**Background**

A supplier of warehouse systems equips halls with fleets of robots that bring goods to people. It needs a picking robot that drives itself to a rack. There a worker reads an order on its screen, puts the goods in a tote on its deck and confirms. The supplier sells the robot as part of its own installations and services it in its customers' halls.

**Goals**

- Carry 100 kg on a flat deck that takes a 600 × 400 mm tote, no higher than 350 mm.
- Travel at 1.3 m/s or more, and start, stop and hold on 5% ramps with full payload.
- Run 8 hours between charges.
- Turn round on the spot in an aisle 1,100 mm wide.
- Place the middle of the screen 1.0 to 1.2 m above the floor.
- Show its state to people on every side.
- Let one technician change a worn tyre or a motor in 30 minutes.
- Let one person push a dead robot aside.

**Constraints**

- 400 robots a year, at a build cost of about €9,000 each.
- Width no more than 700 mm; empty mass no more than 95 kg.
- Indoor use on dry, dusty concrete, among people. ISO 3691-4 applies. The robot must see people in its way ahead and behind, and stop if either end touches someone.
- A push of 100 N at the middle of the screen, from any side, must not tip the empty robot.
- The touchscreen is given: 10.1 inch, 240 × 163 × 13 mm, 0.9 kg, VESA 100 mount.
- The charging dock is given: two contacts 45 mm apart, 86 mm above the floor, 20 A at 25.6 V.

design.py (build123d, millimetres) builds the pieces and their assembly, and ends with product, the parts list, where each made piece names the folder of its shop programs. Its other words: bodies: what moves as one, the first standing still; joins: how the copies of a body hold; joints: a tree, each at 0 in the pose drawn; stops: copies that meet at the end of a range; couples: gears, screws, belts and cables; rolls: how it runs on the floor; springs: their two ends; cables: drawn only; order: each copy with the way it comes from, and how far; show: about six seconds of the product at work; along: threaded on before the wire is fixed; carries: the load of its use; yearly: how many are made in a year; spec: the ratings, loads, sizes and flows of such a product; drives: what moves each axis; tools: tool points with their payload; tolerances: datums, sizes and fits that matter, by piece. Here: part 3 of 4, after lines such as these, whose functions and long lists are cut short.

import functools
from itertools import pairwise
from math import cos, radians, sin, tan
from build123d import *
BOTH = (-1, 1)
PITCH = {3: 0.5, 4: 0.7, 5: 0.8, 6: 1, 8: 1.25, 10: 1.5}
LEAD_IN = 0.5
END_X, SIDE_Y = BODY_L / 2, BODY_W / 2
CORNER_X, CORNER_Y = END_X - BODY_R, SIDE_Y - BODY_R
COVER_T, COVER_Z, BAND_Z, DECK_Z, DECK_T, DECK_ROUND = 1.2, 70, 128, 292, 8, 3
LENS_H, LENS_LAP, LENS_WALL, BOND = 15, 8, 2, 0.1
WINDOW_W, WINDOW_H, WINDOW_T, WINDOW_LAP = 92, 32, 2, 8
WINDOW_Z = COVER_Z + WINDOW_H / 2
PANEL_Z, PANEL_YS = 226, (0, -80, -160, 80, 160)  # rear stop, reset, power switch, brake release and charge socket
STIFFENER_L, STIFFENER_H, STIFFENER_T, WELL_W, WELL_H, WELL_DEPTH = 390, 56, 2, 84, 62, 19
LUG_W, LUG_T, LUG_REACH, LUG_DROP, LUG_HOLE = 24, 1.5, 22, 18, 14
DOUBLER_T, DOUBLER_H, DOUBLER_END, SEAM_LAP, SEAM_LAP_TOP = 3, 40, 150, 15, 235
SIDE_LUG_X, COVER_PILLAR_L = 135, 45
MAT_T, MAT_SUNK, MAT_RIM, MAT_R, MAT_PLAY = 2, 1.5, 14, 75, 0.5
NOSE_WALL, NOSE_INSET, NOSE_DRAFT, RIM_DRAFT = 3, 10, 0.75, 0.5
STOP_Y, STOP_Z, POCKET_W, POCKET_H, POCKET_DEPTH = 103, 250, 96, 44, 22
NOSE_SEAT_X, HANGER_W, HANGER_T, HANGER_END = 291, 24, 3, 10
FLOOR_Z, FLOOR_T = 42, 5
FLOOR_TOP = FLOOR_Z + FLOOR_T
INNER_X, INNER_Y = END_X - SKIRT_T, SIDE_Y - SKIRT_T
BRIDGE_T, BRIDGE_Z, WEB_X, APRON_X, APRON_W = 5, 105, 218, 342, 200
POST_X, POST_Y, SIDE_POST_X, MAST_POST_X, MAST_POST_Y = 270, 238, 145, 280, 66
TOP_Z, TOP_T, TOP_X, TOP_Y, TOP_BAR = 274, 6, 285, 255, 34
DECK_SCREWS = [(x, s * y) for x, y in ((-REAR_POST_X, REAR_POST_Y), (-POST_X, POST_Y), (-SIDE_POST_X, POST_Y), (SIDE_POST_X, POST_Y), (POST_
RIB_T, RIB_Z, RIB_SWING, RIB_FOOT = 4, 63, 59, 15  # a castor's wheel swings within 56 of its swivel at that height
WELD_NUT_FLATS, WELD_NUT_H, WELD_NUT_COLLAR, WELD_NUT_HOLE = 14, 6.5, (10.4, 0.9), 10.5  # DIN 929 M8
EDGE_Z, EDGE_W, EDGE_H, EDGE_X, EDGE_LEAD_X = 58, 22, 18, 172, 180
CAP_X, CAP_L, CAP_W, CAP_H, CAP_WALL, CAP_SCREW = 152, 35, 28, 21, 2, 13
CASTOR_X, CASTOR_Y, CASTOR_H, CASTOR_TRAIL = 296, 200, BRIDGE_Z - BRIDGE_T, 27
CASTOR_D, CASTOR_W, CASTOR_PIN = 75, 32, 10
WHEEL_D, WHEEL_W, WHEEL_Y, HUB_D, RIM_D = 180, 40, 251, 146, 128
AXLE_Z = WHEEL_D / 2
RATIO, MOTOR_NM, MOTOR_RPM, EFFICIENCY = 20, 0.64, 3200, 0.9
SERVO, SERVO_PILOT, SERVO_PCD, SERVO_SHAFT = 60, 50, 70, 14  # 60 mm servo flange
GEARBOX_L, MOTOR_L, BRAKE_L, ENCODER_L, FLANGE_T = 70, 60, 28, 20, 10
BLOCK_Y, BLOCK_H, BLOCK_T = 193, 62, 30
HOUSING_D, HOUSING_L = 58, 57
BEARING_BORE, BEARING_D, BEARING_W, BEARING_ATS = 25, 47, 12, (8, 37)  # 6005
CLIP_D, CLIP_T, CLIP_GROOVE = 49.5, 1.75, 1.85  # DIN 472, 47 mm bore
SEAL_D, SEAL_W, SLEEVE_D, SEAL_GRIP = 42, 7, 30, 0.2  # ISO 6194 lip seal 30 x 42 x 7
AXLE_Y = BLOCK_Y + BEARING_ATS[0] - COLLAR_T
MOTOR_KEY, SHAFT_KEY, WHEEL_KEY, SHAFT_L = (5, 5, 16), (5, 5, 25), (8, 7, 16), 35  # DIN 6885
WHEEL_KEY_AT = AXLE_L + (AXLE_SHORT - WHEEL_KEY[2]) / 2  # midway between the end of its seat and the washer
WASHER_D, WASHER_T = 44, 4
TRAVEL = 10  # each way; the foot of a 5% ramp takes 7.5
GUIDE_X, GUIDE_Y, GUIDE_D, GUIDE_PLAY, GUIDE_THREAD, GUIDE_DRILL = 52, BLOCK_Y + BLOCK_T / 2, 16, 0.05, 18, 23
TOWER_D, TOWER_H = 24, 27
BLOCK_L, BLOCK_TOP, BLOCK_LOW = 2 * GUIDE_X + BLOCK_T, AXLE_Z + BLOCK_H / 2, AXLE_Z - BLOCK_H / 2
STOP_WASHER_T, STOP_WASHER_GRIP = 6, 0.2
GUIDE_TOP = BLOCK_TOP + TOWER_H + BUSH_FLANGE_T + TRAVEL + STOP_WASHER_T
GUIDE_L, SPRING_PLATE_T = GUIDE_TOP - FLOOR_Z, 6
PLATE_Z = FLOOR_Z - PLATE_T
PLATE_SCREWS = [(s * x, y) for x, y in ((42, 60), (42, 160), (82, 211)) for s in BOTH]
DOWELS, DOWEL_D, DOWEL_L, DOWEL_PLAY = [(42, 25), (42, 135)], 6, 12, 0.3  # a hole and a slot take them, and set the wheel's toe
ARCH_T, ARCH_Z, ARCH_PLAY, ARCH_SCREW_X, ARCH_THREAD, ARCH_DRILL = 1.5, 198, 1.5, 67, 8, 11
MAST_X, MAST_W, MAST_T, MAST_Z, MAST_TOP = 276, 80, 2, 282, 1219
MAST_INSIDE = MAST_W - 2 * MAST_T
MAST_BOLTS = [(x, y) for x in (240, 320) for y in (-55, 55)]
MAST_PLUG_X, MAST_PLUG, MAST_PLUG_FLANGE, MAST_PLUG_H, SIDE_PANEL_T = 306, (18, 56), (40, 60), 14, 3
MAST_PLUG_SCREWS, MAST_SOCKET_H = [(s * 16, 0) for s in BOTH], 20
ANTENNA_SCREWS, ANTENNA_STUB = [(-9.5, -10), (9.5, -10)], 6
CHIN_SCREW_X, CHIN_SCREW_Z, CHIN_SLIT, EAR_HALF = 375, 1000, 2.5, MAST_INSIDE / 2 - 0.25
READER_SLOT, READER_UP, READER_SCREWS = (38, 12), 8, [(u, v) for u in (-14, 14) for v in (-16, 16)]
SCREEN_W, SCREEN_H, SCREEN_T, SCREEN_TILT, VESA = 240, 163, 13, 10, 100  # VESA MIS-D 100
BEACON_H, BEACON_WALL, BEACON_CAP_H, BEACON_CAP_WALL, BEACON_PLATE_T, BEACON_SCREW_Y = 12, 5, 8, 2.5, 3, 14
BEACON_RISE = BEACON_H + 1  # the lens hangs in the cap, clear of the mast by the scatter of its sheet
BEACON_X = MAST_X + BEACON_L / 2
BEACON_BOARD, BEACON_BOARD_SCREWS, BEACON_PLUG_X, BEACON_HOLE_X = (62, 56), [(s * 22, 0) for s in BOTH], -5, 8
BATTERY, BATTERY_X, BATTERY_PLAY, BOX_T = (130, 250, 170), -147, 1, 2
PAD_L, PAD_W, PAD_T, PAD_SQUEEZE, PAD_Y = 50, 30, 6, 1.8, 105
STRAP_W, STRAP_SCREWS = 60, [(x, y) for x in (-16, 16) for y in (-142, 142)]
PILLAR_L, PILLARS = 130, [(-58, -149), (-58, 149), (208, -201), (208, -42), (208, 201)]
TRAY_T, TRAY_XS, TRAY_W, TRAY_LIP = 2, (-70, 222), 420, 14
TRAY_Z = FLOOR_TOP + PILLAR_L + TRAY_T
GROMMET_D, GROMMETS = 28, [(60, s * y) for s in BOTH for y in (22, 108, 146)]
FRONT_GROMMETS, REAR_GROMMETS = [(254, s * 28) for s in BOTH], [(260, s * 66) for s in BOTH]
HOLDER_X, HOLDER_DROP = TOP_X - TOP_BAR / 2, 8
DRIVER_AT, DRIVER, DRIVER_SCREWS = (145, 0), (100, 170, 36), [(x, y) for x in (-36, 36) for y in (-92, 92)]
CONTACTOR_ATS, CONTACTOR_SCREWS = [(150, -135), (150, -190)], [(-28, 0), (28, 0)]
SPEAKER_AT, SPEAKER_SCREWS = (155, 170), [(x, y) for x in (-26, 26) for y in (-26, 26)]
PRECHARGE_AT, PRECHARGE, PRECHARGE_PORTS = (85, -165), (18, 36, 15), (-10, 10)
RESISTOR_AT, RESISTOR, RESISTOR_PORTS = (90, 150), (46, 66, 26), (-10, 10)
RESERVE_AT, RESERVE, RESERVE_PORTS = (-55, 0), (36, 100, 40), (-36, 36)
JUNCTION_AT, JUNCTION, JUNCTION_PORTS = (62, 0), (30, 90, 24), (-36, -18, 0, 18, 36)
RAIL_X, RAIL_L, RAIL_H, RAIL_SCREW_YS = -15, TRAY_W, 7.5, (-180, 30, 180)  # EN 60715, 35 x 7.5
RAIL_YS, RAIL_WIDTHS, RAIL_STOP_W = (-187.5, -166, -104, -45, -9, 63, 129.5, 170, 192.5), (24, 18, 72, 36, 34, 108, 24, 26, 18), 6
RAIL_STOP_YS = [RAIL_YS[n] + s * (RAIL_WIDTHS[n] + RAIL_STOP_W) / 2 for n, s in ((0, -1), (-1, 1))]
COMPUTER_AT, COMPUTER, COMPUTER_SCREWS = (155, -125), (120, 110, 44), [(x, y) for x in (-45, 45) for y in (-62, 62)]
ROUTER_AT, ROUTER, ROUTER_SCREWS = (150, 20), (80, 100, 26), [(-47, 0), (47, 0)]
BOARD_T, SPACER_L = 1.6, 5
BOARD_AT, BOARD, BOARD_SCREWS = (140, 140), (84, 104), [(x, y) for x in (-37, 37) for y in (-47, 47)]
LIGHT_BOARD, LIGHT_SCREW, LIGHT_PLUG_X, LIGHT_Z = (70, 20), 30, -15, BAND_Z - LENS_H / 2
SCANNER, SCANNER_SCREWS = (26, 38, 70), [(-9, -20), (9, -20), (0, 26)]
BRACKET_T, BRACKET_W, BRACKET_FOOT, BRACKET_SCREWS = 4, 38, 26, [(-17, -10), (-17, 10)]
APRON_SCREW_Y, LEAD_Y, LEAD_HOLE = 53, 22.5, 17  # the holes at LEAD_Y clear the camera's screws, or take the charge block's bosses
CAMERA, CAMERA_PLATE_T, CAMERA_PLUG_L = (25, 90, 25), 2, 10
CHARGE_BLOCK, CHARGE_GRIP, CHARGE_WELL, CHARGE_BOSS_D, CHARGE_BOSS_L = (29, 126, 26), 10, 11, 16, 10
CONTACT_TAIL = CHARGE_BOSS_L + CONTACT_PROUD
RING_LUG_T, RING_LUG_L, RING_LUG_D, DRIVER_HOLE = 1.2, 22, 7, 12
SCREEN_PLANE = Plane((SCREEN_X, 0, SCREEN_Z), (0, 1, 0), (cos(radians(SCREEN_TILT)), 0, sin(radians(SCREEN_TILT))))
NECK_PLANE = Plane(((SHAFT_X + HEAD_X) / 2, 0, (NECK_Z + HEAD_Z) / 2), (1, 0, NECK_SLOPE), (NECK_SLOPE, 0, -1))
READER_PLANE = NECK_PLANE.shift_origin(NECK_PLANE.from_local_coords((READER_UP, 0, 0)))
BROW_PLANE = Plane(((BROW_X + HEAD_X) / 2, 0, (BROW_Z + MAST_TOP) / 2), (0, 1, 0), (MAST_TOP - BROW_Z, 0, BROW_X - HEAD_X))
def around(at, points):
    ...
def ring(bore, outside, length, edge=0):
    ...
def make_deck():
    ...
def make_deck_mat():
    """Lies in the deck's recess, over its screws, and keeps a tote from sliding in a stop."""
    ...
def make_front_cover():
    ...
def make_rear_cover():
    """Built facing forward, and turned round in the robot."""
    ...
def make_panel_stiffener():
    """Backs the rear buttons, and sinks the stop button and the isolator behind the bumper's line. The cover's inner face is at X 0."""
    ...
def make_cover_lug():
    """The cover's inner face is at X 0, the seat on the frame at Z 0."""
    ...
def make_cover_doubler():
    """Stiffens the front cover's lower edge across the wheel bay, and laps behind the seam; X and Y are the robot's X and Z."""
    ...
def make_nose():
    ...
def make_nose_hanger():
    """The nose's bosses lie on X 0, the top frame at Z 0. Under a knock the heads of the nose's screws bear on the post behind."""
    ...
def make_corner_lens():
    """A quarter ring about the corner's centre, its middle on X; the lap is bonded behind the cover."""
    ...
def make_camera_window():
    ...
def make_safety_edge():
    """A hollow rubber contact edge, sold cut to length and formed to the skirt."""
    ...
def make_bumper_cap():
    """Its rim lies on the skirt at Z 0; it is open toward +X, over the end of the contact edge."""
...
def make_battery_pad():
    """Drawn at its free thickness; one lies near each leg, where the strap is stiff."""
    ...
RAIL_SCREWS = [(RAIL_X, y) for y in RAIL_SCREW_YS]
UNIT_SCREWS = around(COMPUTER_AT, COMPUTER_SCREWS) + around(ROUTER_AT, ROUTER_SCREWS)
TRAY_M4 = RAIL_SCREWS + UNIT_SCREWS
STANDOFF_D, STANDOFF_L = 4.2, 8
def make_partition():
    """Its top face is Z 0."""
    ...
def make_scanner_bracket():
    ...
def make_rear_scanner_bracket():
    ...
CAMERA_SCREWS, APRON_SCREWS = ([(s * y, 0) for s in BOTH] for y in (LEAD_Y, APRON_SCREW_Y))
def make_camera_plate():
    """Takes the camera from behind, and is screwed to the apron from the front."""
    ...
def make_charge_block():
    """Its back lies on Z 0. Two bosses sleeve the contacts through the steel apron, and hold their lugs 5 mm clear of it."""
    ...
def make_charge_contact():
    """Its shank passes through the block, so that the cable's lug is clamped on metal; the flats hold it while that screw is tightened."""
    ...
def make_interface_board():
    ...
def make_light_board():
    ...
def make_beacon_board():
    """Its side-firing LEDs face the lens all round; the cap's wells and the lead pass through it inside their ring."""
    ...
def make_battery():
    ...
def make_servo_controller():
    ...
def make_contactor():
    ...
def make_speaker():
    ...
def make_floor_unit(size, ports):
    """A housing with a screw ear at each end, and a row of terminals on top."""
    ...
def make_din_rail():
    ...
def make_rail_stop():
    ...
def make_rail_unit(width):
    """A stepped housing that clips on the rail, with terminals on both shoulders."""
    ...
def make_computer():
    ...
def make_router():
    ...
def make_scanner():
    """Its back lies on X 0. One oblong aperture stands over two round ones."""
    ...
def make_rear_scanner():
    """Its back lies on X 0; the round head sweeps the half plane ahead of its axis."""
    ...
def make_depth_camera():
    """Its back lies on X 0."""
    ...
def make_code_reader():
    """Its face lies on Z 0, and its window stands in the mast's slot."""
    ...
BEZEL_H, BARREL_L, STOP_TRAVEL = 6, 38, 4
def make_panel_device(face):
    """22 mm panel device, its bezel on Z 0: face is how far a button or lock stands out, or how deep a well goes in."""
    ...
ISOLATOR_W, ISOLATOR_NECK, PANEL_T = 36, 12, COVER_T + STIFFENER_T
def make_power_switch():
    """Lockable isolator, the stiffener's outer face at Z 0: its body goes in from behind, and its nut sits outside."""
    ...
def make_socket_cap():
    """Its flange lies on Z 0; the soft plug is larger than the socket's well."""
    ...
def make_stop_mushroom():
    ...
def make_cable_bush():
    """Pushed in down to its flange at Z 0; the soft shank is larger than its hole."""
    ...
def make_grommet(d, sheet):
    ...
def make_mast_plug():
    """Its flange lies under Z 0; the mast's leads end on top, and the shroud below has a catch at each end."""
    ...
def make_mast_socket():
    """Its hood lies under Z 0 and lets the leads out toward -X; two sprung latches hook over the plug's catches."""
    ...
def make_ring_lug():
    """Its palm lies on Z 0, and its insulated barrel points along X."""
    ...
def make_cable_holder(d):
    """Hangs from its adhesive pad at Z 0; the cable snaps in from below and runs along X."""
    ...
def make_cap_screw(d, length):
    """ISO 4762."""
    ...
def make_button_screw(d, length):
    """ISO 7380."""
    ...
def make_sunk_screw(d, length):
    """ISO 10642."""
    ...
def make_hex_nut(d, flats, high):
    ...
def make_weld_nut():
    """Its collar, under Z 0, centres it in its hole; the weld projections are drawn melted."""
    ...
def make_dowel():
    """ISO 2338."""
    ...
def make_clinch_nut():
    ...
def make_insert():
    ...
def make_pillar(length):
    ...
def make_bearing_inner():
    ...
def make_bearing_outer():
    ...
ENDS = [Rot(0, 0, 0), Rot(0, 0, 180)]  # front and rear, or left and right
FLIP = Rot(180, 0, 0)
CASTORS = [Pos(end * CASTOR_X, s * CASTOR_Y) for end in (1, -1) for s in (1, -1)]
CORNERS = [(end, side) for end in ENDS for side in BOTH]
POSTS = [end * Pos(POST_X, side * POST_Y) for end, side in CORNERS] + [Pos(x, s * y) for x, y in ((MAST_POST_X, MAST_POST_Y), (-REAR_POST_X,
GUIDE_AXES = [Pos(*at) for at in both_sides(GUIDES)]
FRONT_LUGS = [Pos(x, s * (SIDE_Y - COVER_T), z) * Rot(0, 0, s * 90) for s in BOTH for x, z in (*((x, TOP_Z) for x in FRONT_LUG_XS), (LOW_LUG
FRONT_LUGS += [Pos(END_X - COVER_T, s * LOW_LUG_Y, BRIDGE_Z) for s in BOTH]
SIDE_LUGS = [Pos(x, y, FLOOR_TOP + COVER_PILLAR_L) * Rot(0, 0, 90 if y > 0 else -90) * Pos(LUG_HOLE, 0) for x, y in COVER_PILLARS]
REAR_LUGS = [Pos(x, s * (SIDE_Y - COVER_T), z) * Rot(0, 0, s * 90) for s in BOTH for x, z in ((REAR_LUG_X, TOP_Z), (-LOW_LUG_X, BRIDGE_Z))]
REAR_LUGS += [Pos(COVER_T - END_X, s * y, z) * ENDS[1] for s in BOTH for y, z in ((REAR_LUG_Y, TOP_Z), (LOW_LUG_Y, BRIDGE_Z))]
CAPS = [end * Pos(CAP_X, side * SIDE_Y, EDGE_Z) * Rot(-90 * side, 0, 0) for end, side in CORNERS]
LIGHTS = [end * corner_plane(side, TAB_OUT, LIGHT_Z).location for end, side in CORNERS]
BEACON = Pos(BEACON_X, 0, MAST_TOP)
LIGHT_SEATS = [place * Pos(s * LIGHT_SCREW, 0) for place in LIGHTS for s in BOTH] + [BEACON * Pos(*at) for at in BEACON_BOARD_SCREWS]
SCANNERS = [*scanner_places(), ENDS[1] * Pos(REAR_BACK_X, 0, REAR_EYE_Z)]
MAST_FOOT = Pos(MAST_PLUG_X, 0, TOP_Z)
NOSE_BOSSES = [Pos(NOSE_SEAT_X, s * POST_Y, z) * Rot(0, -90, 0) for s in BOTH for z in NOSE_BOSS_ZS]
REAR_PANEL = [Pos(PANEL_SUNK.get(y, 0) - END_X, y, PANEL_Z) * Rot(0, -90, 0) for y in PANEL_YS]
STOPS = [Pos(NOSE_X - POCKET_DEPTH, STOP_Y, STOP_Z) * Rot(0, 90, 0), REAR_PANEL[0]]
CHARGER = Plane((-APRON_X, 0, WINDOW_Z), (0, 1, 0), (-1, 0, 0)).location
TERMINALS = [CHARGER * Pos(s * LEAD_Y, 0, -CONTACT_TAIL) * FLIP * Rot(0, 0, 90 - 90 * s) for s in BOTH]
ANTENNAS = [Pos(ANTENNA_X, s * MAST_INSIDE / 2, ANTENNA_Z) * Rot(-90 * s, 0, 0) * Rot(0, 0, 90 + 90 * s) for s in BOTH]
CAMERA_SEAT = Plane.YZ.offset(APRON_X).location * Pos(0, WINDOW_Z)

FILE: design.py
EDGE_LEADS = [end * Pos(EDGE_LEAD_X, -INNER_Y, EDGE_Z) * Rot(-90, 0, 0) for end in ENDS]
HOLDERS = [Pos(x, y, TOP_Z - TOP_T) for x, y in ((HOLDER_X, STOP_Y), *((-HOLDER_X, y) for y in PANEL_YS))]
TRAY = Pos(0, 0, TRAY_Z)
FLOOR = Pos(0, 0, FLOOR_TOP)


def axles(y):
    """The left and the right axle, so far out from the middle, with Z pointing outward."""
    return [end * Pos(0, y, AXLE_Z) * Rot(-90, 0, 0) for end in ENDS]


if __name__ == "__main__":
    skirt, post, side_post, boss, rib = make_skirt(), make_post(), make_side_post(), make_deck_boss(), make_corner_rib()
    block, drive_plate, spring_plate, dowel, arch = make_drive_block(), make_drive_plate(), make_spring_plate(), make_dowel(), make_wheel_arch()
    guide, bush, spring, stop_washer = make_guide_post(), make_guide_bush(), make_drive_spring(), make_stop_washer()
    axle, inner_spacer, sleeve = make_axle(), make_inner_spacer(), make_seal_sleeve()
    hub, tyre, end_washer, clip, seal = make_wheel_hub(), make_tyre(), make_end_washer(), make_circlip(), make_lip_seal()
    inner_ring, outer_ring, shaft_key, wheel_key = make_bearing_inner(), make_bearing_outer(), make_key(*SHAFT_KEY), make_key(*WHEEL_KEY, square_end=True)
    gearbox, carrier, sun = make_gearbox_housing(), make_gearbox_output(), make_gearbox_input()
    stator, rotor, brake, encoder = make_motor_stator(), make_motor_rotor(), make_motor_brake(), make_motor_encoder()
    castor_head, fork, castor_wheel = make_castor_head(), make_castor_fork(), make_castor_wheel()
    lug, lens, edge, cap = make_cover_lug(), make_corner_lens(), make_safety_edge(), make_bumper_cap()
    doubler, hanger, ring_lug = make_cover_doubler(), make_nose_hanger(), make_ring_lug()
    cheek, side_panel, antenna, light_board = make_mast_cheek(), make_mast_side_panel(), make_antenna(), make_light_board()
    bracket, scanner, contact, contactor = make_scanner_bracket(), make_scanner(), make_charge_contact(), make_contactor()
    stop_body, mushroom, panel_nut = make_panel_device(-8 - STOP_TRAVEL), make_stop_mushroom(), make_hex_nut(22, 27, 6)
    pillar, cover_pillar, clinch, weld_nut = make_pillar(PILLAR_L), make_pillar(COVER_PILLAR_L), make_clinch_nut(), make_weld_nut()
    bridge_grommet, tray_grommet = make_grommet(GROMMET_D, BRIDGE_T), make_grommet(GROMMET_D, TRAY_T)
    cable_bush, holder, rail_stop, pad = make_cable_bush(), make_cable_holder(4), make_rail_stop(), make_battery_pad()
    spacer, standoff, insert = ring(3.2, 6, SPACER_L), ring(3, STANDOFF_D, STANDOFF_L), make_insert()
    m3x6, m3x8, m3x10 = (make_button_screw(3, length) for length in (6, 8, 10))
    m4x6, m4x8, m5x8, m5x10, m6x16, m8x20 = (make_button_screw(*size) for size in ((4, 6), (4, 8), (5, 8), (5, 10), (6, 16), (8, 20)))
    m4x10, m5x16, m5x25, m6x12 = (make_cap_screw(*size) for size in ((4, 10), (5, 16), (5, 25), (6, 12)))
    m8x22, m10x20 = make_cap_screw(8, 22), make_cap_screw(10, 20)
    deck_screw, castor_washer, terminal_washer, charge_washer = make_sunk_screw(6, 20), ring(10.5, 20, 2), ring(6.4, 12, 1.6), ring(5.3, 10, 1)
    nose_washer = ring(4.3, 9, 0.8)
    motor_y = BLOCK_Y - GEARBOX_L
    assembly = Compound(children=[
        Pos(0, 0, FLOOR_Z) * make_floor_plate(),  # Floor plate-1
        *[end * Pos(0, 0, FLOOR_Z) * skirt for end in ENDS],  # Skirt
        make_castor_bridge(),  # Castor bridge-1
        ENDS[1] * make_rear_bridge(),  # Rear bridge-1
        *[end * Pos(0, 0, RIB_Z + RIB_T / 2) * turn * rib for end in ENDS for turn in (FLIP, Rot(0, 0, 0))],  # Corner rib
        *[end * Pos(SIDE_POST_X, side * POST_Y, FLOOR_TOP) * side_post for end, side in CORNERS],  # Side post
        *[place * Pos(0, 0, BRIDGE_Z) * post for place in POSTS],  # Post
        Pos(0, 0, TOP_Z - TOP_T) * make_top_frame(),  # Top frame-1
        *[Pos(x, y, TOP_Z) * boss for x, y in DECK_SCREWS],  # Deck boss
        *[Pos(x, y, TOP_Z - TOP_T) * FLIP * weld_nut for x, y in MAST_BOLTS],  # Weld nut
        FLOOR * Pos(BATTERY_X, 0) * make_battery_tray(),  # Battery tray-1
        *[end * drive_plate for end in ENDS],  # Drive plate
        *[Pos(x, y, PLATE_Z) * dowel for x, y in both_sides(DOWELS)],  # Dowel
        *[Pos(x, y, PLATE_Z) * FLIP * m6x16 for x, y in FLOOR_M6],  # Module screw with thread lock
        *[place * Pos(0, 0, FLOOR_Z + GUIDE_L / 2) * guide for place in GUIDE_AXES],  # Guide post
        *[place * seat * m8x20 for seat in (Pos(0, 0, PLATE_Z) * FLIP, Pos(0, 0, GUIDE_TOP + SPRING_PLATE_T)) for place in GUIDE_AXES],  # Post screw with thread lock
        *[place * Pos(0, 0, z) * stop_washer for z in (FLOOR_Z, GUIDE_TOP - STOP_WASHER_T) for place in GUIDE_AXES],  # Stop washer
        *[end * Pos(0, BLOCK_Y, AXLE_Z) * block for end in ENDS],  # Drive block
        *[place * seat * bush for seat in (Pos(0, 0, BLOCK_LOW) * FLIP, Pos(0, 0, BLOCK_TOP + TOWER_H)) for place in GUIDE_AXES],  # Guide bush
        *[place * Pos(0, 0, BLOCK_TOP) * spring for place in GUIDE_AXES],  # Drive spring
        *[end * Pos(0, GUIDE_Y, GUIDE_TOP) * spring_plate for end in ENDS],  # Spring plate
        *[end * arch for end in ENDS],  # Wheel arch
        *[end * ARCH_SEAT.location * Pos(*at, ARCH_T) * m4x8 for end in ENDS for at in ARCH_SCREWS],  # Arch screw
        *[place * Pos(0, 0, at) * inner_ring for place in axles(BLOCK_Y) for at in BEARING_ATS],  # Bearing inner ring
        *[place * Pos(0, 0, at) * outer_ring for place in axles(BLOCK_Y) for at in BEARING_ATS],  # Bearing outer ring
        *[place * inner_spacer for place in axles(BLOCK_Y + BEARING_ATS[0] + BEARING_W)],  # Inner spacer
        *[place * clip for place in axles(BLOCK_Y + BEARING_ATS[1] - CLIP_GROOVE)],  # Circlip
        *[place * seal for place in axles(BLOCK_Y + HOUSING_L - SEAL_W - LEAD_IN)],  # Lip seal
        *[place * sleeve for place in axles(BLOCK_Y + SHOULDER_AT)],  # Seal sleeve
        *[place * axle for place in axles(AXLE_Y)],  # Axle
        *[place * Pos(WHEEL_KEY_SEAT, 0) * wheel_key for place in axles(AXLE_Y + WHEEL_KEY_AT)],  # Wheel key
        *[place * hub for place in axles(WHEEL_Y - WHEEL_W / 2)],  # Wheel hub
        *[place * tyre for place in axles(WHEEL_Y - WHEEL_W / 2)],  # Tyre
        *[place * end_washer for place in axles(WHEEL_Y + WHEEL_W / 2)],  # End washer
        *[place * m8x20 for place in axles(WHEEL_Y + WHEEL_W / 2 + WASHER_T)],  # Wheel screw with thread lock
        *[place * gearbox for place in axles(BLOCK_Y)],  # Gearbox housing
        *[place * carrier for place in axles(BLOCK_Y)],  # Gearbox output
        *[place * sun for place in axles(BLOCK_Y)],  # Gearbox input
        *[place * Pos(SERVO_SHAFT / 2 - 3, 0) * shaft_key for place in axles(BLOCK_Y + SHAFT_KEY_AT)],  # Gearbox key
        *[place * Pos(*hole) * m5x25 for place in axles(BLOCK_Y + BLOCK_T - HEAD_SEAT) for hole in SERVO_HOLES],  # Gearbox screw
        *[place * stator for place in axles(motor_y)],  # Motor stator
        *[place * rotor for place in axles(motor_y)],  # Motor rotor
        *[place * brake for place in axles(motor_y - MOTOR_L)],  # Motor brake
        *[place * encoder for place in axles(motor_y - MOTOR_L - BRAKE_L)],  # Motor encoder
        *[place * Pos(*hole) * FLIP * m5x16 for place in axles(motor_y - 8) for hole in SERVO_HOLES],  # Motor screw
        *[place * castor_head for place in CASTORS],  # Castor head
        *[place * fork for place in CASTORS],  # Castor fork
        *[place * Pos(-CASTOR_TRAIL, 0, CASTOR_D / 2) * Rot(90, 0, 0) * castor_wheel for place in CASTORS],  # Castor wheel
        *[place * Pos(0, 0, BRIDGE_Z) * castor_washer for place in CASTORS],  # Castor washer
        *[place * Pos(0, 0, BRIDGE_Z + 2) * m10x20 for place in CASTORS],  # Castor screw with thread lock
        *[end * Pos(x, y, BRIDGE_Z - BRIDGE_T) * bridge_grommet for end, points in zip(ENDS, (FRONT_GROMMETS, REAR_GROMMETS)) for x, y in points],  # Bridge grommet
        *[place * cable_bush for place in EDGE_LEADS],  # Cable bush
        *[place * holder for place in HOLDERS[:-1]],  # Cable holder
        HOLDERS[-1] * make_cable_holder(7),  # Charge cable holder-1
        CAMERA_SEAT * make_camera_plate(),  # Camera plate-1

        Pos(APRON_X + CAMERA_PLATE_T, 0, WINDOW_Z) * make_depth_camera(),  # Depth camera-1
        *[CAMERA_SEAT * Pos(*at) * FLIP * m3x8 for at in CAMERA_SCREWS],  # Camera screw
        *[CAMERA_SEAT * Pos(*at, CAMERA_PLATE_T) * m5x8 for at in APRON_SCREWS],  # Apron screw
        CHARGER * make_charge_block(),  # Charge block-1
        *[CHARGER * Pos(s * LEAD_Y, 0, -CONTACT_TAIL) * contact for s in BOTH],  # Charge contact
        *[place * ring_lug for place in TERMINALS],  # Ring lug
        *[place * Pos(0, 0, RING_LUG_T) * terminal_washer for place in TERMINALS],  # Terminal washer
        *[place * Pos(0, 0, RING_LUG_T + 1.6) * m6x12 for place in TERMINALS],  # Terminal screw
        *[CHARGER * Pos(*at, CHARGE_GRIP) * charge_washer for at in APRON_SCREWS],  # Charge block washer
        *[CHARGER * Pos(*at, CHARGE_GRIP + 1) * m5x16 for at in APRON_SCREWS],  # Charge block screw
        *[place * bracket for place in SCANNERS[:-1]],  # Scanner bracket
        SCANNERS[-1] * make_rear_scanner_bracket(),  # Rear scanner bracket-1
        *[place * scanner for place in SCANNERS[:-1]],  # Laser scanner
        SCANNERS[-1] * make_rear_scanner(),  # Rear laser scanner-1
        *[place * Pos(-BRACKET_T, y, z) * Rot(0, -90, 0) * m3x10 for place in SCANNERS for y, z in SCANNER_SCREWS],  # Scanner screw
        *[end * Pos(x, y, BRIDGE_Z + BRACKET_T) * m4x8 for end, points in zip(ENDS, (FRONT_M4, REAR_M4)) for x, y in points],  # Bracket screw with thread lock
        *[place * Pos(0, 0, SPACER_L) * light_board for place in LIGHTS],  # Light board
        BEACON * Pos(0, 0, SPACER_L) * make_beacon_board(),  # Beacon board-1
        *[place * spacer for place in LIGHT_SEATS],  # Light spacer
        *[place * Pos(0, 0, SPACER_L + BOARD_T) * m3x10 for place in LIGHT_SEATS],  # Light screw
        FLOOR * Pos(*DRIVER_AT) * make_servo_controller(),  # Servo controller-1
        *[FLOOR * Pos(*at) * contactor for at in CONTACTOR_ATS],  # Contactor
        FLOOR * Pos(*SPEAKER_AT) * make_speaker(),  # Speaker-1
        FLOOR * Pos(*PRECHARGE_AT) * make_floor_unit(PRECHARGE, PRECHARGE_PORTS),  # Precharge resistor-1
        FLOOR * Pos(*RESISTOR_AT) * make_floor_unit(RESISTOR, RESISTOR_PORTS),  # Braking resistor-1
        FLOOR * Pos(*RESERVE_AT) * make_floor_unit(RESERVE, RESERVE_PORTS),  # Release battery-1
        FLOOR * Pos(*JUNCTION_AT) * make_floor_unit(JUNCTION, JUNCTION_PORTS),  # Brake terminals-1
        *[FLOOR * Pos(x, y, 3) * m4x8 for x, y in FLOOR_M4],  # Floor screw
        FLOOR * Pos(BATTERY_X, 0, BOX_T) * make_battery(),  # Battery-1
        FLOOR * Pos(BATTERY_X, 0) * make_battery_strap(),  # Battery strap-1
        *[FLOOR * Pos(BATTERY_X, s * PAD_Y, STRAP_H - PAD_T) * pad for s in BOTH],  # Battery pad
        *[FLOOR * Pos(BATTERY_X + x, y, BOX_T) * m5x8 for x, y in STRAP_SCREWS],  # Strap screw with thread lock
        *[FLOOR * Pos(*at) * pillar for at in PILLARS],  # Pillar
        TRAY * make_partition(),  # Partition-1
        *[TRAY * Pos(*at) * m5x10 for at in PILLARS],  # Partition screw with thread lock
        *[TRAY * Pos(x, y, -TRAY_T) * FLIP * clinch for x, y in TRAY_M4],  # Clinch nut
        *[TRAY * Pos(x, y, -TRAY_T) * standoff for x, y in around(BOARD_AT, BOARD_SCREWS)],  # Board standoff
        *[TRAY * Pos(x, y, -TRAY_T) * tray_grommet for x, y in GROMMETS],  # Partition grommet
        TRAY * Pos(RAIL_X, 0) * make_din_rail(),  # DIN rail-1
        *[TRAY * Pos(x, y, 1) * m4x6 for x, y in RAIL_SCREWS],  # Rail screw
        *[TRAY * Pos(x, y, 3) * m4x8 for x, y in UNIT_SCREWS],  # Unit screw
        TRAY * Pos(RAIL_X, RAIL_YS[0]) * make_rail_unit(RAIL_WIDTHS[0]),  # Edge evaluator-1
        TRAY * Pos(RAIL_X, RAIL_YS[1]) * make_rail_unit(RAIL_WIDTHS[1]),  # Main breaker-1
        TRAY * Pos(RAIL_X, RAIL_YS[2]) * make_rail_unit(RAIL_WIDTHS[2]),  # Fuse block-1
        TRAY * Pos(RAIL_X, RAIL_YS[3]) * make_rail_unit(RAIL_WIDTHS[3]),  # Computer converter-1
        TRAY * Pos(RAIL_X, RAIL_YS[4]) * make_rail_unit(RAIL_WIDTHS[4]),  # Safety converter-1
        TRAY * Pos(RAIL_X, RAIL_YS[5]) * make_rail_unit(RAIL_WIDTHS[5]),  # Safety controller-1
        TRAY * Pos(RAIL_X, RAIL_YS[6]) * make_rail_unit(RAIL_WIDTHS[6]),  # Charge fuse-1
        TRAY * Pos(RAIL_X, RAIL_YS[7]) * make_rail_unit(RAIL_WIDTHS[7]),  # Charge relay-1
        TRAY * Pos(RAIL_X, RAIL_YS[8]) * make_rail_unit(RAIL_WIDTHS[8]),  # Socket relay-1
        *[TRAY * Pos(RAIL_X, y) * rail_stop for y in RAIL_STOP_YS],  # Rail stop
        TRAY * Pos(*COMPUTER_AT) * make_computer(),  # Computer-1
        TRAY * Pos(*ROUTER_AT) * make_router(),  # Router-1
        TRAY * Pos(*BOARD_AT, STANDOFF_L - TRAY_T) * make_interface_board(),  # Interface board-1
        *[TRAY * Pos(x, y, STANDOFF_L - TRAY_T + BOARD_T) * m3x8 for x, y in around(BOARD_AT, BOARD_SCREWS)],  # Board screw
        Pos(0, 0, TOP_Z) * make_mast_flange(),  # Mast flange-1
        make_mast_channel(),  # Mast channel-1
        *[Pos(0, y) * Rot(90, 0, 0) * cheek for y in (MAST_T - MAST_W / 2, MAST_W / 2)],  # Mast cheek
        make_mast_front(),  # Mast front-1
        *[Pos(0, y) * Rot(90, 0, 0) * side_panel for y in (SIDE_PANEL_T - MAST_INSIDE / 2, MAST_INSIDE / 2)],  # Mast side panel
        BROW_PLANE.location * make_mast_brow(),  # Mast brow-1
        Pos(BEACON_X, 0, MAST_TOP - BEACON_PLATE_T) * make_mast_top_plate(),  # Mast top plate-1
        BEACON * Pos(BEACON_HOLE_X, 0) * cable_bush,  # Cable bush-3
        make_screen_bracket(),  # Screen bracket-1
        *[Pos(CHIN_SCREW_X, s * (EAR_HALF - MAST_T), CHIN_SCREW_Z) * Rot(90 * s, 0, 0) * clinch for s in BOTH],  # Chin nut
        *[Pos(x, y, MAST_Z) * m8x22 for x, y in MAST_BOLTS],  # Mast bolt
        MAST_FOOT * make_mast_plug(),  # Mast plug-1
        *[MAST_FOOT * Pos(x, y, -2) * FLIP * m3x8 for x, y in MAST_PLUG_SCREWS],  # Plug screw
        MAST_FOOT * Pos(0, 0, -MAST_PLUG_H) * make_mast_socket(),  # Mast socket-1
        READER_PLANE.offset(-MAST_T).location * make_code_reader(),  # Code reader-1
        *[READER_PLANE.location * Pos(*at) * m3x8 for at in READER_SCREWS],  # Reader screw
        make_chin(),  # Chin-1
        *[Pos(CHIN_SCREW_X, s * MAST_W / 2, CHIN_SCREW_Z) * Rot(-90 * s, 0, 0) * m4x8 for s in BOTH],  # Chin screw
        SCREEN_PLANE.location * make_touchscreen(),  # Touchscreen-1
        SCREEN_PLANE.location * make_display(),  # Display glass-1
        *[SCREEN_PLANE.location * Pos(a * VESA / 2, b * VESA / 2, -MAST_T) * FLIP * m4x8 for a in BOTH for b in BOTH],  # Screen screw
        *[place * antenna for place in ANTENNAS],  # Antenna
        *[place * Pos(x, y, 4) * m3x8 for place in ANTENNAS for x, y in ANTENNA_SCREWS],  # Antenna screw
        Pos(BEACON_X, 0, MAST_TOP + BEACON_RISE - BEACON_H) * make_beacon_lens(),  # Beacon lens-1
        Pos(BEACON_X, 0, MAST_TOP + BEACON_RISE) * make_beacon_cap(),  # Beacon cap-1
        *[BEACON * Pos(x, y, BEACON_CAP_WALL) * m3x8 for x, y in BEACON_WELLS],  # Beacon screw
        make_front_cover(),  # Front cover-1
        ENDS[1] * make_rear_cover(),  # Rear cover-1
        Pos(COVER_T - END_X, 0, PANEL_Z) * ENDS[1] * make_panel_stiffener(),  # Panel stiffener-1
        *[Pos(0, y) * Rot(90, 0, 0) * doubler for y in (COVER_T + DOUBLER_T - SIDE_Y, SIDE_Y - COVER_T)],  # Cover doubler
        *[FLOOR * Pos(*at) * cover_pillar for at in COVER_PILLARS],  # Cover pillar
        *[place * lug for place in FRONT_LUGS + REAR_LUGS + SIDE_LUGS],  # Cover lug
        *[place * Pos(-LUG_HOLE, 0, LUG_T) * m5x8 for place in FRONT_LUGS + REAR_LUGS + SIDE_LUGS],  # Cover screw
        *[end * Pos(CORNER_X, side * CORNER_Y, LIGHT_Z) * Rot(0, 0, 45 * side) * lens for end, side in CORNERS],  # Corner lens
        Plane.YZ.offset(END_X - COVER_T - BOND - WINDOW_T).location * Pos(0, WINDOW_Z + WINDOW_LAP / 2) * make_camera_window(),  # Camera window-1
        make_nose(),  # Nose-1
        *[place * insert for place in NOSE_BOSSES],  # Nose insert
        *[Pos(NOSE_SEAT_X, s * POST_Y, TOP_Z) * hanger for s in BOTH],  # Nose hanger
        *[place * Pos(0, 0, HANGER_T) * nose_washer for place in NOSE_BOSSES],  # Nose washer
        *[place * Pos(0, 0, HANGER_T + 0.8) * m4x10 for place in NOSE_BOSSES],  # Nose screw
        *[Pos(x, y, TOP_Z + HANGER_T) * m5x8 for x, y in HANGER_M5],  # Hanger screw
        *[place * stop_body for place in STOPS],  # Emergency stop
        *[place * mushroom for place in STOPS],  # Stop mushroom
        REAR_PANEL[1] * make_panel_device(2),  # Reset button-1
        REAR_PANEL[2] * make_power_switch(),  # Power switch-1
        REAR_PANEL[3] * make_panel_device(1),  # Brake release switch-1
        REAR_PANEL[4] * make_panel_device(-14),  # Charge socket-1
        REAR_PANEL[4] * Pos(0, 0, BEZEL_H) * make_socket_cap(),  # Socket cap-1
        STOPS[0] * Pos(0, 0, -NOSE_WALL) * FLIP * panel_nut,  # Panel nut-1
        STOPS[1] * Pos(0, 0, -STIFFENER_T) * FLIP * panel_nut,  # Panel nut-2
        REAR_PANEL[2] * panel_nut,  # Panel nut-3
        *[REAR_PANEL[n] * Pos(0, 0, -PANEL_T) * FLIP * panel_nut for n in (1, 3, 4)],  # Panel nut
        *[end * edge for end in ENDS],  # Contact edge
        *[place * cap for place in CAPS],  # Bumper cap
        *[place * Pos(CAP_SCREW, 0, CAP_WALL) * m3x6 for place in CAPS],  # Cap screw
        Pos(0, 0, DECK_Z) * make_deck(),  # Deck-1
        *[Pos(x, y, DECK_Z + DECK_T - MAT_SUNK) * deck_screw for x, y in DECK_SCREWS],  # Deck screw
        Pos(0, 0, DECK_Z + DECK_T - MAT_SUNK) * make_deck_mat(),  # Deck mat-1
    ])


# The product

def copies(name, *numbers):
    """copies("Post", 3) is one copy, copies("Post", 1, 4) the first four."""
    return [f"{name}-{n}" for n in range(numbers[0], numbers[-1] + 1)]


def share(name, k, each):
    """The copies that go to the k-th of several like units, counted from 0."""
    return copies(name, k * each + 1, (k + 1) * each)


def put(names, way=None, travel=40):
    step = {"put": [names] if isinstance(names, str) else names}
    return {**step, "from": [round(v, 4) for v in way], "travel": travel} if way else step


def group(name, *steps):
    return {"group": name, "steps": list(steps)}


def facing(place, way=(0, 0, 1)):
    """A direction of a placed piece, in the robot's frame."""
    return tuple((place * Pos(*way)).position - place.position)


def made(material, finish, **words):
    return {"material": material, "finish": finish, **words}


def bought(name, finish="zinc steel", grams=None, **words):
    return {"bought": name, "finish": finish, **({"grams": grams} if grams else {}), **words}


def tapped(d, holes, start, end, axis=2, pitch=None, male=False):
    """Threads along one axis of a piece, at places given on the other two."""
    at = lambda hole, depth: [*hole[:axis], depth, *hole[axis:]]
    return [{"male": male, "d": d, "pitch": pitch or PITCH[d], "from": at(hole, start), "to": at(hole, end)} for hole in holes]


def pillar_threads(length):
    return tapped(5, [(0, 0)], 0, -FLOOR_T - 1, male=True) + tapped(5, [(0, 0)], length, length - 12)


ABOVE, BELOW, AHEAD, BEHIND, LEFT, RIGHT = (0, 0, 1), (0, 0, -1), (1, 0, 0), (-1, 0, 0), (0, 1, 0), (0, -1, 0)
SIDES = ["left", "right"]
CASTOR_NAMES = ["front left", "front right", "rear left", "rear right"]
STOP_NAMES = ["front stop", "rear stop"]
S235, DC01, ALUMINIUM = "mild steel S235", "steel DC01", "aluminium 6061-T6"
BLACK, WHITE, CYAN = "#2b2b2b paint", "#f4f6f7 paint", "#30e8ee plastic"
DARK_PLASTIC, GREY_PLASTIC = "#2b2b2b plastic", "#b8bcc0 plastic"
MOTOR = "brushless servo motor 24 V 200 W, 0.64 N m, 3200 rpm, 60 mm flange, with spring-applied brake 1.3 N m and safety encoder of 2500 lines"
GEARBOX = "planetary gearbox 20:1, two stages, 60 mm flange, 40 N m"
CASTOR = "swivel castor 75 x 32, 125 kg, double ball race, with dished foot guard"
STOP = "emergency stop button 22 mm, 40 mm mushroom, two break contacts, twist to release"
SCREEN = "touchscreen 10.1 inch, 12 V 7 W, VESA 100"
BARREL = tapped(22, [(0, 0)], 0, -14, pitch=1.5, male=True)

MADE = {
    "Floor plate": made(S235, BLACK),
    "Skirt": made(S235, BLACK),
    "Castor bridge": made(S235, BLACK),
    "Rear bridge": made(S235, BLACK),
    "Corner rib": made(S235, BLACK),
    "Post": made(S235, BLACK),
    "Side post": made(S235, BLACK),
    "Top frame": made(S235, BLACK),
    "Deck boss": made(S235, BLACK),
    "Battery tray": made(S235, BLACK),
    "Battery strap": made(S235, "zinc steel"),
    "Battery pad": made("foam", "black rubber"),
    "Partition": made("aluminium 5052-H32", "aluminium"),
    "Scanner bracket": made(S235, BLACK),
    "Rear scanner bracket": made(S235, BLACK),
    "Camera plate": made(S235, "zinc steel"),
    "Drive block": made(ALUMINIUM, "aluminium"),
    "Drive plate": made(ALUMINIUM, "black anodised aluminium"),
    "Spring plate": made(ALUMINIUM, "aluminium"),
    "Guide post": made("steel C45", "chrome"),
    "Drive spring": made("spring steel", "blackened steel"),
    "Wheel arch": made("aluminium 5052-H32", BLACK),
    "Axle": made("alloy steel 42CrMo4", "steel"),
    "Inner spacer": made(S235, "blackened steel"),
    "Seal sleeve": made("steel C45", "steel"),
    "End washer": made("free-cutting steel 11SMnPb30", "zinc steel"),
    "Wheel hub": made(ALUMINIUM, "#e4e8ea paint"),
    "Tyre": made("rubber NR", "black rubber"),
    "Charge block": made("acetal (POM)", DARK_PLASTIC),
    "Charge contact": made("brass C360", "nickel"),
    "Light board": made("FR4", "white plastic"),
    "Beacon board": made("FR4", "white plastic"),
    "Interface board": made("FR4", "green plastic"),
    "Mast flange": made(S235, BLACK),
    "Mast channel": made(S235, BLACK),
    "Mast cheek": made(S235, BLACK),
    "Mast front": made(S235, BLACK),
    "Mast side panel": made(S235, BLACK),
    "Mast brow": made(S235, BLACK),
    "Mast top plate": made(S235, BLACK),
    "Screen bracket": made(S235, BLACK),
    "Chin": made(S235, BLACK),
    "Beacon lens": made("acrylic", CYAN),
    "Beacon cap": made("ABS", DARK_PLASTIC),
    "Front cover": made(DC01, WHITE),
    "Rear cover": made(DC01, WHITE),
    "Cover lug": made(DC01, WHITE),
    "Cover doubler": made(DC01, WHITE),
    "Panel stiffener": made(DC01, WHITE),
    "Corner lens": made("PC", CYAN),
    "Camera window": made("acrylic", "clear"),
    "Nose": made("ABS", DARK_PLASTIC),
    "Nose hanger": made(S235, "zinc steel"),
    "Bumper cap": made("ABS", DARK_PLASTIC),
    "Deck": made(ALUMINIUM, "#262729 paint"),
    "Deck mat": made("rubber NBR", "#262729 rubber"),
}

BOUGHT = {
    "Motor stator": bought(MOTOR, "#3a3d42 paint", 650),
    "Motor rotor": bought(MOTOR, "steel", 260),
    "Motor brake": bought(MOTOR, "aluminium", 380),
    "Motor encoder": bought(MOTOR, DARK_PLASTIC, 80),
    "Gearbox housing": bought(GEARBOX, "aluminium", 680, threads=tapped(5, SERVO_HOLES, 0, -FLANGE_T) + tapped(5, SERVO_HOLES, -GEARBOX_L, 14 - GEARBOX_L)),
    "Gearbox output": bought(GEARBOX, "steel", 330),
    "Gearbox input": bought(GEARBOX, "steel", 110),
    "Gearbox key": bought("parallel key DIN 6885 A 5 x 5 x 25", "steel", 5),
    "Wheel key": bought("parallel key DIN 6885 AB 8 x 7 x 16", "steel", 7),
    "Bearing inner ring": bought("BEARING 6005", "steel"),
    "Bearing outer ring": bought("BEARING 6005", "steel"),
    "Circlip": bought("retaining ring (circlip) DIN 472 47 x 1.75", "blackened steel", 7, material="spring steel", flexible=True),
    "Lip seal": bought("shaft seal 30 x 42 x 7", "black rubber", 9, material="rubber NBR"),
    "Guide bush": bought("wrapped PTFE-lined flanged bush ISO 3547 16 x 18 x 17", "bronze", 8),
    "Stop washer": bought("rubber buffer washer 16 x 24 x 6, 90 Shore A", "black rubber", 2, material="rubber NBR"),
    "Dowel": bought("ISO2338 6x12", "steel"),
    "Castor head": bought(CASTOR, grams=190, threads=tapped(10, [(0, 0)], CASTOR_H, CASTOR_H - 18)),
    "Castor fork": bought(CASTOR, BLACK, 560),
    "Castor wheel": bought(CASTOR, "black rubber", 205),
    "Battery": bought("LiFePO4 battery 25.6 V 40 Ah, 1024 Wh, with protection, thermistor, remote switch and CAN", "#27508c paint", 9600),
    "Servo controller": bought("two-axis servo controller 24 V, 2 x 12 A, 36 A peak, with logic supply, brake chopper, STO and CAN", "#3a3d42 paint", 700),
    "Contactor": bought("DC contactor 80 A, coil 24 V 2 W with diode, mirror contact", DARK_PLASTIC, 170),
    "Precharge resistor": bought("aluminium-clad resistor 10 ohm 25 W", "#c8a850 paint", 25),
    "Braking resistor": bought("aluminium-clad braking resistor 1.5 ohm 100 W", "#c8a850 paint", 130),
    "Release battery": bought("NiMH standby battery 24 V 0.8 Ah, with charger and fuse", GREY_PLASTIC, 330),
    "Brake terminals": bought("terminal block 24 V 6 A, five plugs", GREY_PLASTIC, 50),
    "Main breaker": bought("DC circuit breaker 32 A, rail clip", GREY_PLASTIC, 120),
    "Fuse block": bought("fused distribution block 24 V 60 A, six ways, rail clip", GREY_PLASTIC, 220),
    "Computer converter": bought("DC converter 24 V to 12 V 60 W, rail clip", GREY_PLASTIC, 190),
    "Safety converter": bought("DC converter 24 V to 24 V 60 W, rail clip", GREY_PLASTIC, 200),
    "Safety controller": bought("safety controller 24 V 5 W, two channels, with speed monitor for two encoders and two-pole safe outputs, rail clip", "#e8c020 plastic", 380),
    "Charge fuse": bought("fused terminal block, two inputs, 25 A each, rail clip", GREY_PLASTIC, 70),
    "Charge relay": bought("DC relay 30 A, coil 24 V 1 W with diode, rail clip", GREY_PLASTIC, 90),
    "Socket relay": bought("two-pole DC relay 25 A, coil 24 V 1 W with diode, rail clip", GREY_PLASTIC, 90),
    "Edge evaluator": bought("safety relay 24 V 2 W for two 8k2 contact edges, with two break contacts, 15 ms, rail clip", "#e8c020 plastic", 130),
    "Rail stop": bought("end stop, rail clip", GREY_PLASTIC, 6),
    "Computer": bought("fanless computer 12 V 20 W", "#55595f paint", 850),
    "Router": bought("dual-band wireless router with seven-port Ethernet switch, 12 V 5 W", "#3a3d42 paint", 280),
    "Speaker": bought("loudspeaker 64 mm 8 ohm 3 W", DARK_PLASTIC, 90),
    "Laser scanner": bought("solid-state laser scanner 24 V 3 W, 100 degrees, with safe outputs, switched fields to 2.5 m and Ethernet", "#121315 plastic", 140, threads=tapped(3, SCANNER_SCREWS, 0, 7, axis=0)),
    "Rear laser scanner": bought("laser scanner 24 V 4 W, 190 degrees, with safe outputs, switched fields and Ethernet", "#121315 plastic", 250, threads=tapped(3, SCANNER_SCREWS, 0, 7, axis=0)),
    "Depth camera": bought("depth camera, USB 5 V 2 W", "#55595f paint", 75, threads=tapped(3, CAMERA_SCREWS, 0, 7, axis=0)),
    "Code reader": bought("barcode reader, USB 5 V 1 W", "#6a6d70 plastic", 35, threads=tapped(3, READER_SCREWS, 0, -7)),
    "Touchscreen": bought(SCREEN, "#4a4b4c paint", 750, threads=tapped(4, [(a * VESA / 2, b * VESA / 2) for a in BOTH for b in BOTH], 0, 8)),
    "Display glass": bought(SCREEN, "#dfe8f5 plastic", 110),
    "Antenna": bought("dual-band antenna on a flange foot", DARK_PLASTIC, 25),
    "Emergency stop": bought(STOP, DARK_PLASTIC, 35, threads=BARREL),
    "Stop mushroom": bought(STOP, "#d8201c plastic", 15),
    "Reset button": bought("push button 22 mm, 24 V", "#2858c0 plastic", 25, threads=BARREL),
    "Power switch": bought("lockable rotary isolator switch 22 mm, 48 V 40 A, with auxiliary contact", DARK_PLASTIC, 85, threads=tapped(22, [(0, 0)], -STIFFENER_T, ISOLATOR_NECK - STIFFENER_T, pitch=1.5, male=True)),
    "Brake release switch": bought("key switch 22 mm, 24 V, changeover and break contacts", DARK_PLASTIC, 45, threads=BARREL),
    "Charge socket": bought("keyed charge socket 22 mm, two poles, 20 A, with pilot pin and two break contacts that the plug opens", DARK_PLASTIC, 40, threads=BARREL),
    "Socket cap": bought("push-in dust cap 16 mm", "black rubber", 3, material="rubber EPDM"),
    "Panel nut": bought("panel nut M22 x 1.5", DARK_PLASTIC, 3, threads=tapped(22, [(0, 0)], 0, 6, pitch=1.5)),
    "Contact edge": bought("safety contact edge 22 x 18, 8k2, self-adhesive", "black rubber", 330, material="rubber EPDM"),
    "DIN rail": bought("top-hat rail EN 60715 35 x 7.5", grams=138),
    "Pillar": bought("hexagon spacer M5 x 130, male and female", "aluminium", 32, threads=pillar_threads(PILLAR_L)),
    "Cover pillar": bought("hexagon spacer M5 x 45, male and female", grams=29, threads=pillar_threads(COVER_PILLAR_L)),
    "Bridge grommet": bought("grommet 28 x 5", "black rubber", 2, material="rubber EPDM"),
    "Partition grommet": bought("grommet 28 x 2", "black rubber", 2, material="rubber EPDM"),
    "Cable bush": bought("flanged push-in grommet 12 x 8", "black rubber", 0.5, material="rubber EPDM"),
    "Mast plug": bought("keyed panel plug with power, data and two coaxial contacts", DARK_PLASTIC, 40, material="PA6"),
    "Mast socket": bought("keyed cable socket with latches and side entry, for power, data and two coaxial contacts", DARK_PLASTIC, 50, material="PA6"),
    "Ring lug": bought("insulated ring lug M6 for 6 mm2", "nickel", 3, material="copper"),
    "Cable holder": bought("self-adhesive holder for a 4 mm cable", DARK_PLASTIC, 1, material="PA6"),
    "Charge cable holder": bought("self-adhesive holder for a 7 mm cable", DARK_PLASTIC, 1, material="PA6"),
    "Light spacer": bought("nylon spacer 3.2 x 6 x 5", "white plastic", 0.2, material="PA6"),
    "Weld nut": bought("weld nut DIN 929 M8", BLACK, 6, material=S235, threads=tapped(8, [(0, 0)], -WELD_NUT_COLLAR[1], WELD_NUT_H - WELD_NUT_COLLAR[1])),
    "Clinch nut": bought("CLINCH M4"),
    "Chin nut": bought("CLINCH M4"),
    "Board standoff": bought("STANDOFF M3x8"),
    "Nose insert": bought("INSERT M4x8", "brass"),
    "Castor washer": bought("ISO7089 M10"),
    "Nose washer": bought("ISO7089 M4"),
    "Terminal washer": bought("ISO7089 M6"),
    "Charge block washer": bought("ISO7089 M5"),
}

# Screws that get no thread lock are bought with a polyamide locking patch (DIN 267-28), which bears refitting and spares the plastics.
SCREWS = {
    "ISO7380 M3x6": ["Cap screw"],
    "ISO7380 M3x8": ["Camera screw", "Board screw", "Reader screw", "Antenna screw", "Beacon screw", "Plug screw"],
    "ISO7380 M3x10": ["Scanner screw", "Light screw"],
    "ISO7380 M4x6": ["Rail screw"],
    "ISO7380 M4x8": ["Bracket screw with thread lock", "Floor screw", "Unit screw", "Chin screw", "Screen screw", "Arch screw"],
    "ISO7380 M5x8": ["Strap screw with thread lock", "Apron screw", "Cover screw", "Hanger screw"],
    "ISO7380 M5x10": ["Partition screw with thread lock"],
    "ISO7380 M6x16": ["Module screw with thread lock"],
    "ISO7380 M8x20": ["Wheel screw with thread lock", "Post screw with thread lock"],
    "ISO4762 M4x10": ["Nose screw"],
    "ISO4762 M5x16": ["Motor screw", "Charge block screw"],
    "ISO4762 M5x25": ["Gearbox screw"],
    "ISO4762 M6x12": ["Terminal screw"],
    "ISO4762 M8x22": ["Mast bolt"],
    "ISO4762 M10x20": ["Castor screw with thread lock"],
    "ISO10642 M6x20": ["Deck screw"],
}

bodies, joints, stops, springs, couples, drives, joins = {"frame": ["Floor plate-1"]}, [], [], [], [], [], []
BRIDGES = ["Castor bridge-1", "Rear bridge-1"]
order = [group(
    "frame",
    put("Floor plate-1"),
    put("Battery tray-1", ABOVE),
    put(BRIDGES, ABOVE, 80),
    put(copies("Corner rib", 1, 2), AHEAD, 160),
    put(copies("Corner rib", 3, 4), BEHIND, 160),
    put("Skirt-1", BELOW),
    put("Skirt-2", BELOW),
    put(copies("Post", 1, len(POSTS)) + copies("Side post", 1, 4), ABOVE),
    group("top frame", put("Top frame-1"), put(copies("Deck boss", 1, len(DECK_SCREWS)), ABOVE), put(copies("Weld nut", 1, 4), BELOW)),
    put("@top frame", ABOVE),
), put("@frame")]
joins += [["Floor plate-1", other, "weld"] for other in ("Battery tray-1", *BRIDGES, *copies("Skirt", 1, 2))]
joins += [[rib, other, "weld"] for k in range(2) for rib in share("Corner rib", k, 2) for other in (BRIDGES[k], f"Skirt-{k + 1}")]
joins += [[f"Post-{n}", other, "weld"] for n, place in enumerate(POSTS, 1) for other in (BRIDGES[place.position.X < 0], "Top frame-1")]
joins += [[name, other, "weld"] for name in copies("Side post", 1, 4) for other in ("Floor plate-1", "Top frame-1")]
joins += [[part, "Top frame-1", "weld"] for part in copies("Deck boss", 1, len(DECK_SCREWS)) + copies("Weld nut", 1, 4)]

holders = [*copies("Cable holder", 1, len(HOLDERS) - 1), "Charge cable holder-1"]
order += [
    put(copies("Bridge grommet", 1, 4), ABOVE, 12),
    *[put(f"Cable bush-{n}", facing(place), 10) for n, place in enumerate(EDGE_LEADS, 1)],
    *[{"put": names, "path": [[0, 0, -15], [inward * 80, 0, 0], [0, 0, 80]]} for names, inward in ((holders[:1], -1), (holders[1:], 1))],
    group("camera", put("Camera plate-1"), put("Depth camera-1", AHEAD), put(copies("Camera screw", 1, 2), BEHIND, 15)),
    put("@camera", AHEAD),
    put(copies("Apron screw", 1, 2), AHEAD),
    group("charger", put("Charge block-1"), put(copies("Charge contact", 1, 2), BEHIND, 50)),
    put("@charger", BEHIND),
    *[put(copies(f"Charge block {part}", 1, 2), BEHIND, 50) for part in ("washer", "screw")],
    *[put(copies(name, 1, 2), AHEAD) for name in ("Ring lug", "Terminal washer", "Terminal screw")],
]
joins += [[f"Cable bush-{n}", f"Skirt-{n}", "press"] for n in (1, 2)] + [[name, "Top frame-1", "glue"] for name in holders]

modules = []

for k, (side, out) in enumerate(zip(SIDES, (LEFT, RIGHT))):
    one, inward = lambda name: f"{name}-{k + 1}", tuple(-v for v in out)
    inner_rings, outer_rings, guides, coils = (share(name, k, 2) for name in ("Bearing inner ring", "Bearing outer ring", "Guide post", "Drive spring"))
    bushes, washers, post_screws = ([share(name, k + level, 2) for level in (0, 2)] for name in ("Guide bush", "Stop washer", "Post screw with thread lock"))  # lower, upper
    slider, wheel, rotor_body = f"{side} block", f"{side} wheel", f"{side} rotor"
    motor = [one(f"Motor {part}") for part in ("stator", "rotor", "brake", "encoder")]
    gears = [one(f"Gearbox {part}") for part in ("housing", "output", "input")]
    bodies[slider] = [*map(one, ("Drive block", "Circlip", "Lip seal", "Gearbox housing", "Motor stator", "Motor brake", "Motor encoder")),
                      *bushes[0], *bushes[1], *outer_rings, *share("Gearbox screw", k, 4), *share("Motor screw", k, 4)]
    bodies[wheel] = [*map(one, ("Axle", "Inner spacer", "Seal sleeve", "Wheel key", "Wheel hub", "Tyre", "End washer", "Wheel screw with thread lock", "Gearbox output", "Gearbox key")), *inner_rings]
    bodies[rotor_body] = [one("Motor rotor"), one("Gearbox input")]
    joints += [
        {"name": f"{side} suspension", "type": "slide", "on": "frame", "moves": slider, "at": [0, out[1] * GUIDE_Y, AXLE_Z], "axis": ABOVE, "range": [-TRAVEL, TRAVEL], "holds_by": "load"},
        {"name": f"{side} drive", "type": "hinge", "on": slider, "moves": wheel, "at": [0, out[1] * WHEEL_Y, AXLE_Z], "axis": LEFT},
        {"name": f"{side} motor", "type": "hinge", "on": slider, "moves": rotor_body, "at": [0, out[1] * (BLOCK_Y - GEARBOX_L), AXLE_Z], "axis": LEFT},
    ]
    stops += [{"joint": f"{side} suspension", "at": way * TRAVEL, "between": [bush[0], washer[0]]} for way, bush, washer in zip(BOTH, bushes, washers)]
    springs += [{"copy": coil, "from": [slider, [x, y, BLOCK_TOP]], "to": ["frame", [x, y, GUIDE_TOP]]} for coil, (x, y) in zip(coils, both_sides(GUIDES)[2 * k:])]
    couples += [{"follows": f"{side} motor", "drive": f"{side} drive", "ratio": RATIO, "between": [one("Gearbox input"), one("Gearbox output")], "unit": True}]
    rated = round(MOTOR_NM * RATIO * EFFICIENCY, 1)
    drives += [{"joint": f"{side} drive", "by": motor[:2], "rated": rated, "peak": 3 * rated, "speed": MOTOR_RPM * 6 / RATIO, "brake": True}]
    joins += [[part, one("Drive block"), "press"] for part in (*bushes[0], *bushes[1], one("Lip seal"))]
    joins += [[washer, guide, "press"] for level in washers for washer, guide in zip(level, guides)] + [[name, one("Drive plate"), "press"] for name in share("Dowel", k, 2)]
    joins += [[one("Tyre"), one("Wheel hub"), "overmould"], [one("Circlip"), one("Drive block"), "snap"]]
    modules += [
        group(
            f"{side} module",
            put(one("Drive plate")),
            put(share("Dowel", k, 2), ABOVE, 15),
            put(guides, ABOVE, 15),
            put(post_screws[0], BELOW, 25),  # all four post screws are tightened last, so that the posts take their spacing from the block
            put(washers[0], ABOVE, 130),
            group(
                f"{side} drive unit",
                put(one("Drive block")),
                put(bushes[0], BELOW, 20),
                put(bushes[1], ABOVE, 20),
                put(one("Lip seal"), out, 15),
                put([inner_rings[1], outer_rings[1]], inward, 90),
                put(one("Circlip"), inward, 70),
                put(one("Inner spacer"), inward, 80),
                put([inner_rings[0], outer_rings[0]], inward, 60),
                put(one("Axle"), inward, 120),  # a push fit in the inner rings, which the wheel's screw then clamps
                put(one("Seal sleeve"), out),
                group(f"{side} gearbox", put(gears), put(one("Gearbox key"), facing(ENDS[k], AHEAD), 15)),
                put(f"@{side} gearbox", inward, 60),
                put(share("Gearbox screw", k, 4), out, 50),  # tightened while the axle is turned: the pilot's play lets the gearbox centre on it
                put(motor, inward),
                put(share("Motor screw", k, 4), inward, 20),
            ),
            put(f"@{side} drive unit", ABOVE, 120),
            put(washers[1], ABOVE, 15),
            put(coils, ABOVE, 50),
            put(one("Spring plate"), ABOVE, 45),  # a bench clamp holds it down on the springs until its screws are in
            put(post_screws[1], ABOVE, 25),
            put(one("Wheel arch"), out, 100),
            put(share("Arch screw", k, 2), out, 15),
            put(one("Wheel key"), facing(ENDS[k], AHEAD), 15),
            group(f"{side} wheel", put(one("Wheel hub")), {"put": [one("Tyre")], "in_place": "poured"}),  # pressed and vulcanised onto the hub
            put(f"@{side} wheel", out, 60),
            put(one("End washer"), out, 15),
            put(one("Wheel screw with thread lock"), out, 25),
        ),
        put(f"@{side} module", BELOW, 200),
        put(share("Module screw with thread lock", k, len(PLATE_SCREWS)), BELOW, 20),
    ]

for n, (name, place) in enumerate(zip(CASTOR_NAMES, CASTORS), 1):
    x, y = place.position.X, place.position.Y
    bodies[f"{name} fork"], bodies[f"{name} castor wheel"] = [f"Castor fork-{n}"], [f"Castor wheel-{n}"]
    joints += [
        {"name": f"{name} swivel", "type": "hinge", "on": "frame", "moves": f"{name} fork", "at": [x, y, CASTOR_H - 10], "axis": ABOVE},
        {"name": f"{name} castor", "type": "hinge", "on": f"{name} fork", "moves": f"{name} castor wheel", "at": [x - CASTOR_TRAIL, y, CASTOR_D / 2], "axis": LEFT},
    ]
    order += [put([f"Castor {part}-{n}" for part in ("head", "fork", "wheel")], BELOW, 70), put(f"Castor washer-{n}", ABOVE, 220), put(f"Castor screw with thread lock-{n}", ABOVE, 220)]

for k, (place, stand, eye) in enumerate(zip(SCANNERS, [*copies("Scanner bracket", 1, 3), "Rear scanner bracket-1"], [*copies("Laser scanner", 1, 3), "Rear laser scanner-1"])):
    order += [
        group(f"scanner {k + 1}", put(stand), put(eye, facing(place, AHEAD), 20), put(share("Scanner screw", k, 3), facing(place, BEHIND), 15)),
        put(f"@scanner {k + 1}", ABOVE if k in (1, 2) else facing(place, AHEAD), 200),
        put(share("Bracket screw with thread lock", k, 2), ABOVE, 200),
    ]


def fit_light(k, board):
    way = facing(LIGHT_SEATS[2 * k])
    return [put(share("Light spacer", k, 2), way, 10), put(board, way, 15), put(share("Light screw", k, 2), way, 15)]


RAIL_UNITS = ["Edge evaluator-1", "Main breaker-1", "Fuse block-1", "Computer converter-1", "Safety converter-1", "Safety controller-1", "Charge fuse-1", "Charge relay-1", "Socket relay-1"]
order += [step for k in range(4) for step in fit_light(k, f"Light board-{k + 1}")]
order += [
    put(["Servo controller-1", "Speaker-1", *copies("Contactor", 1, 2), "Precharge resistor-1", "Braking resistor-1", "Release battery-1", "Brake terminals-1"], ABOVE, 260),
    put(copies("Floor screw", 1, len(FLOOR_M4)), ABOVE, 260),
    put("Battery-1", ABOVE, 260),
    group("strap", put("Battery strap-1"), put(copies("Battery pad", 1, 2), BELOW, 180)),
    put("@strap", ABOVE, 260),
    put(copies("Strap screw with thread lock", 1, 4), ABOVE, 260),
    put(copies("Pillar", 1, len(PILLARS)) + copies("Cover pillar", 1, len(COVER_PILLARS)), ABOVE, 240),
    group(
        "partition",
        put("Partition-1"),
        put(copies("Clinch nut", 1, len(TRAY_M4)) + copies("Board standoff", 1, 4), BELOW, 15),
        put(copies("Partition grommet", 1, len(GROMMETS)), ABOVE, 10),
        put(["DIN rail-1", "Computer-1", "Router-1", "Interface board-1"], ABOVE, 20),
        put(copies("Rail screw", 1, len(RAIL_SCREWS)) + copies("Unit screw", 1, len(UNIT_SCREWS)) + copies("Board screw", 1, 4), ABOVE, 15),
        put(RAIL_UNITS, RIGHT, RAIL_L),  # each clips on and off from above by a sprung latch, which is not drawn
        put("Rail stop-1", RIGHT),
        put("Rail stop-2", LEFT),
    ),
    put("@partition", ABOVE, 130),
    put(copies("Partition screw with thread lock", 1, len(PILLARS)), ABOVE, 130),
]
joins += [[part, "Partition-1", "press"] for part in copies("Clinch nut", 1, len(TRAY_M4)) + copies("Board standoff", 1, 4)]
joins += [[unit, "DIN rail-1", "clamp"] for unit in RAIL_UNITS + copies("Rail stop", 1, 2)]
joins += [[name, "Battery strap-1", "glue"] for name in copies("Battery pad", 1, 2)]

SCREEN_OUT, NECK_OUT = tuple(SCREEN_PLANE.z_dir), tuple(NECK_PLANE.z_dir)
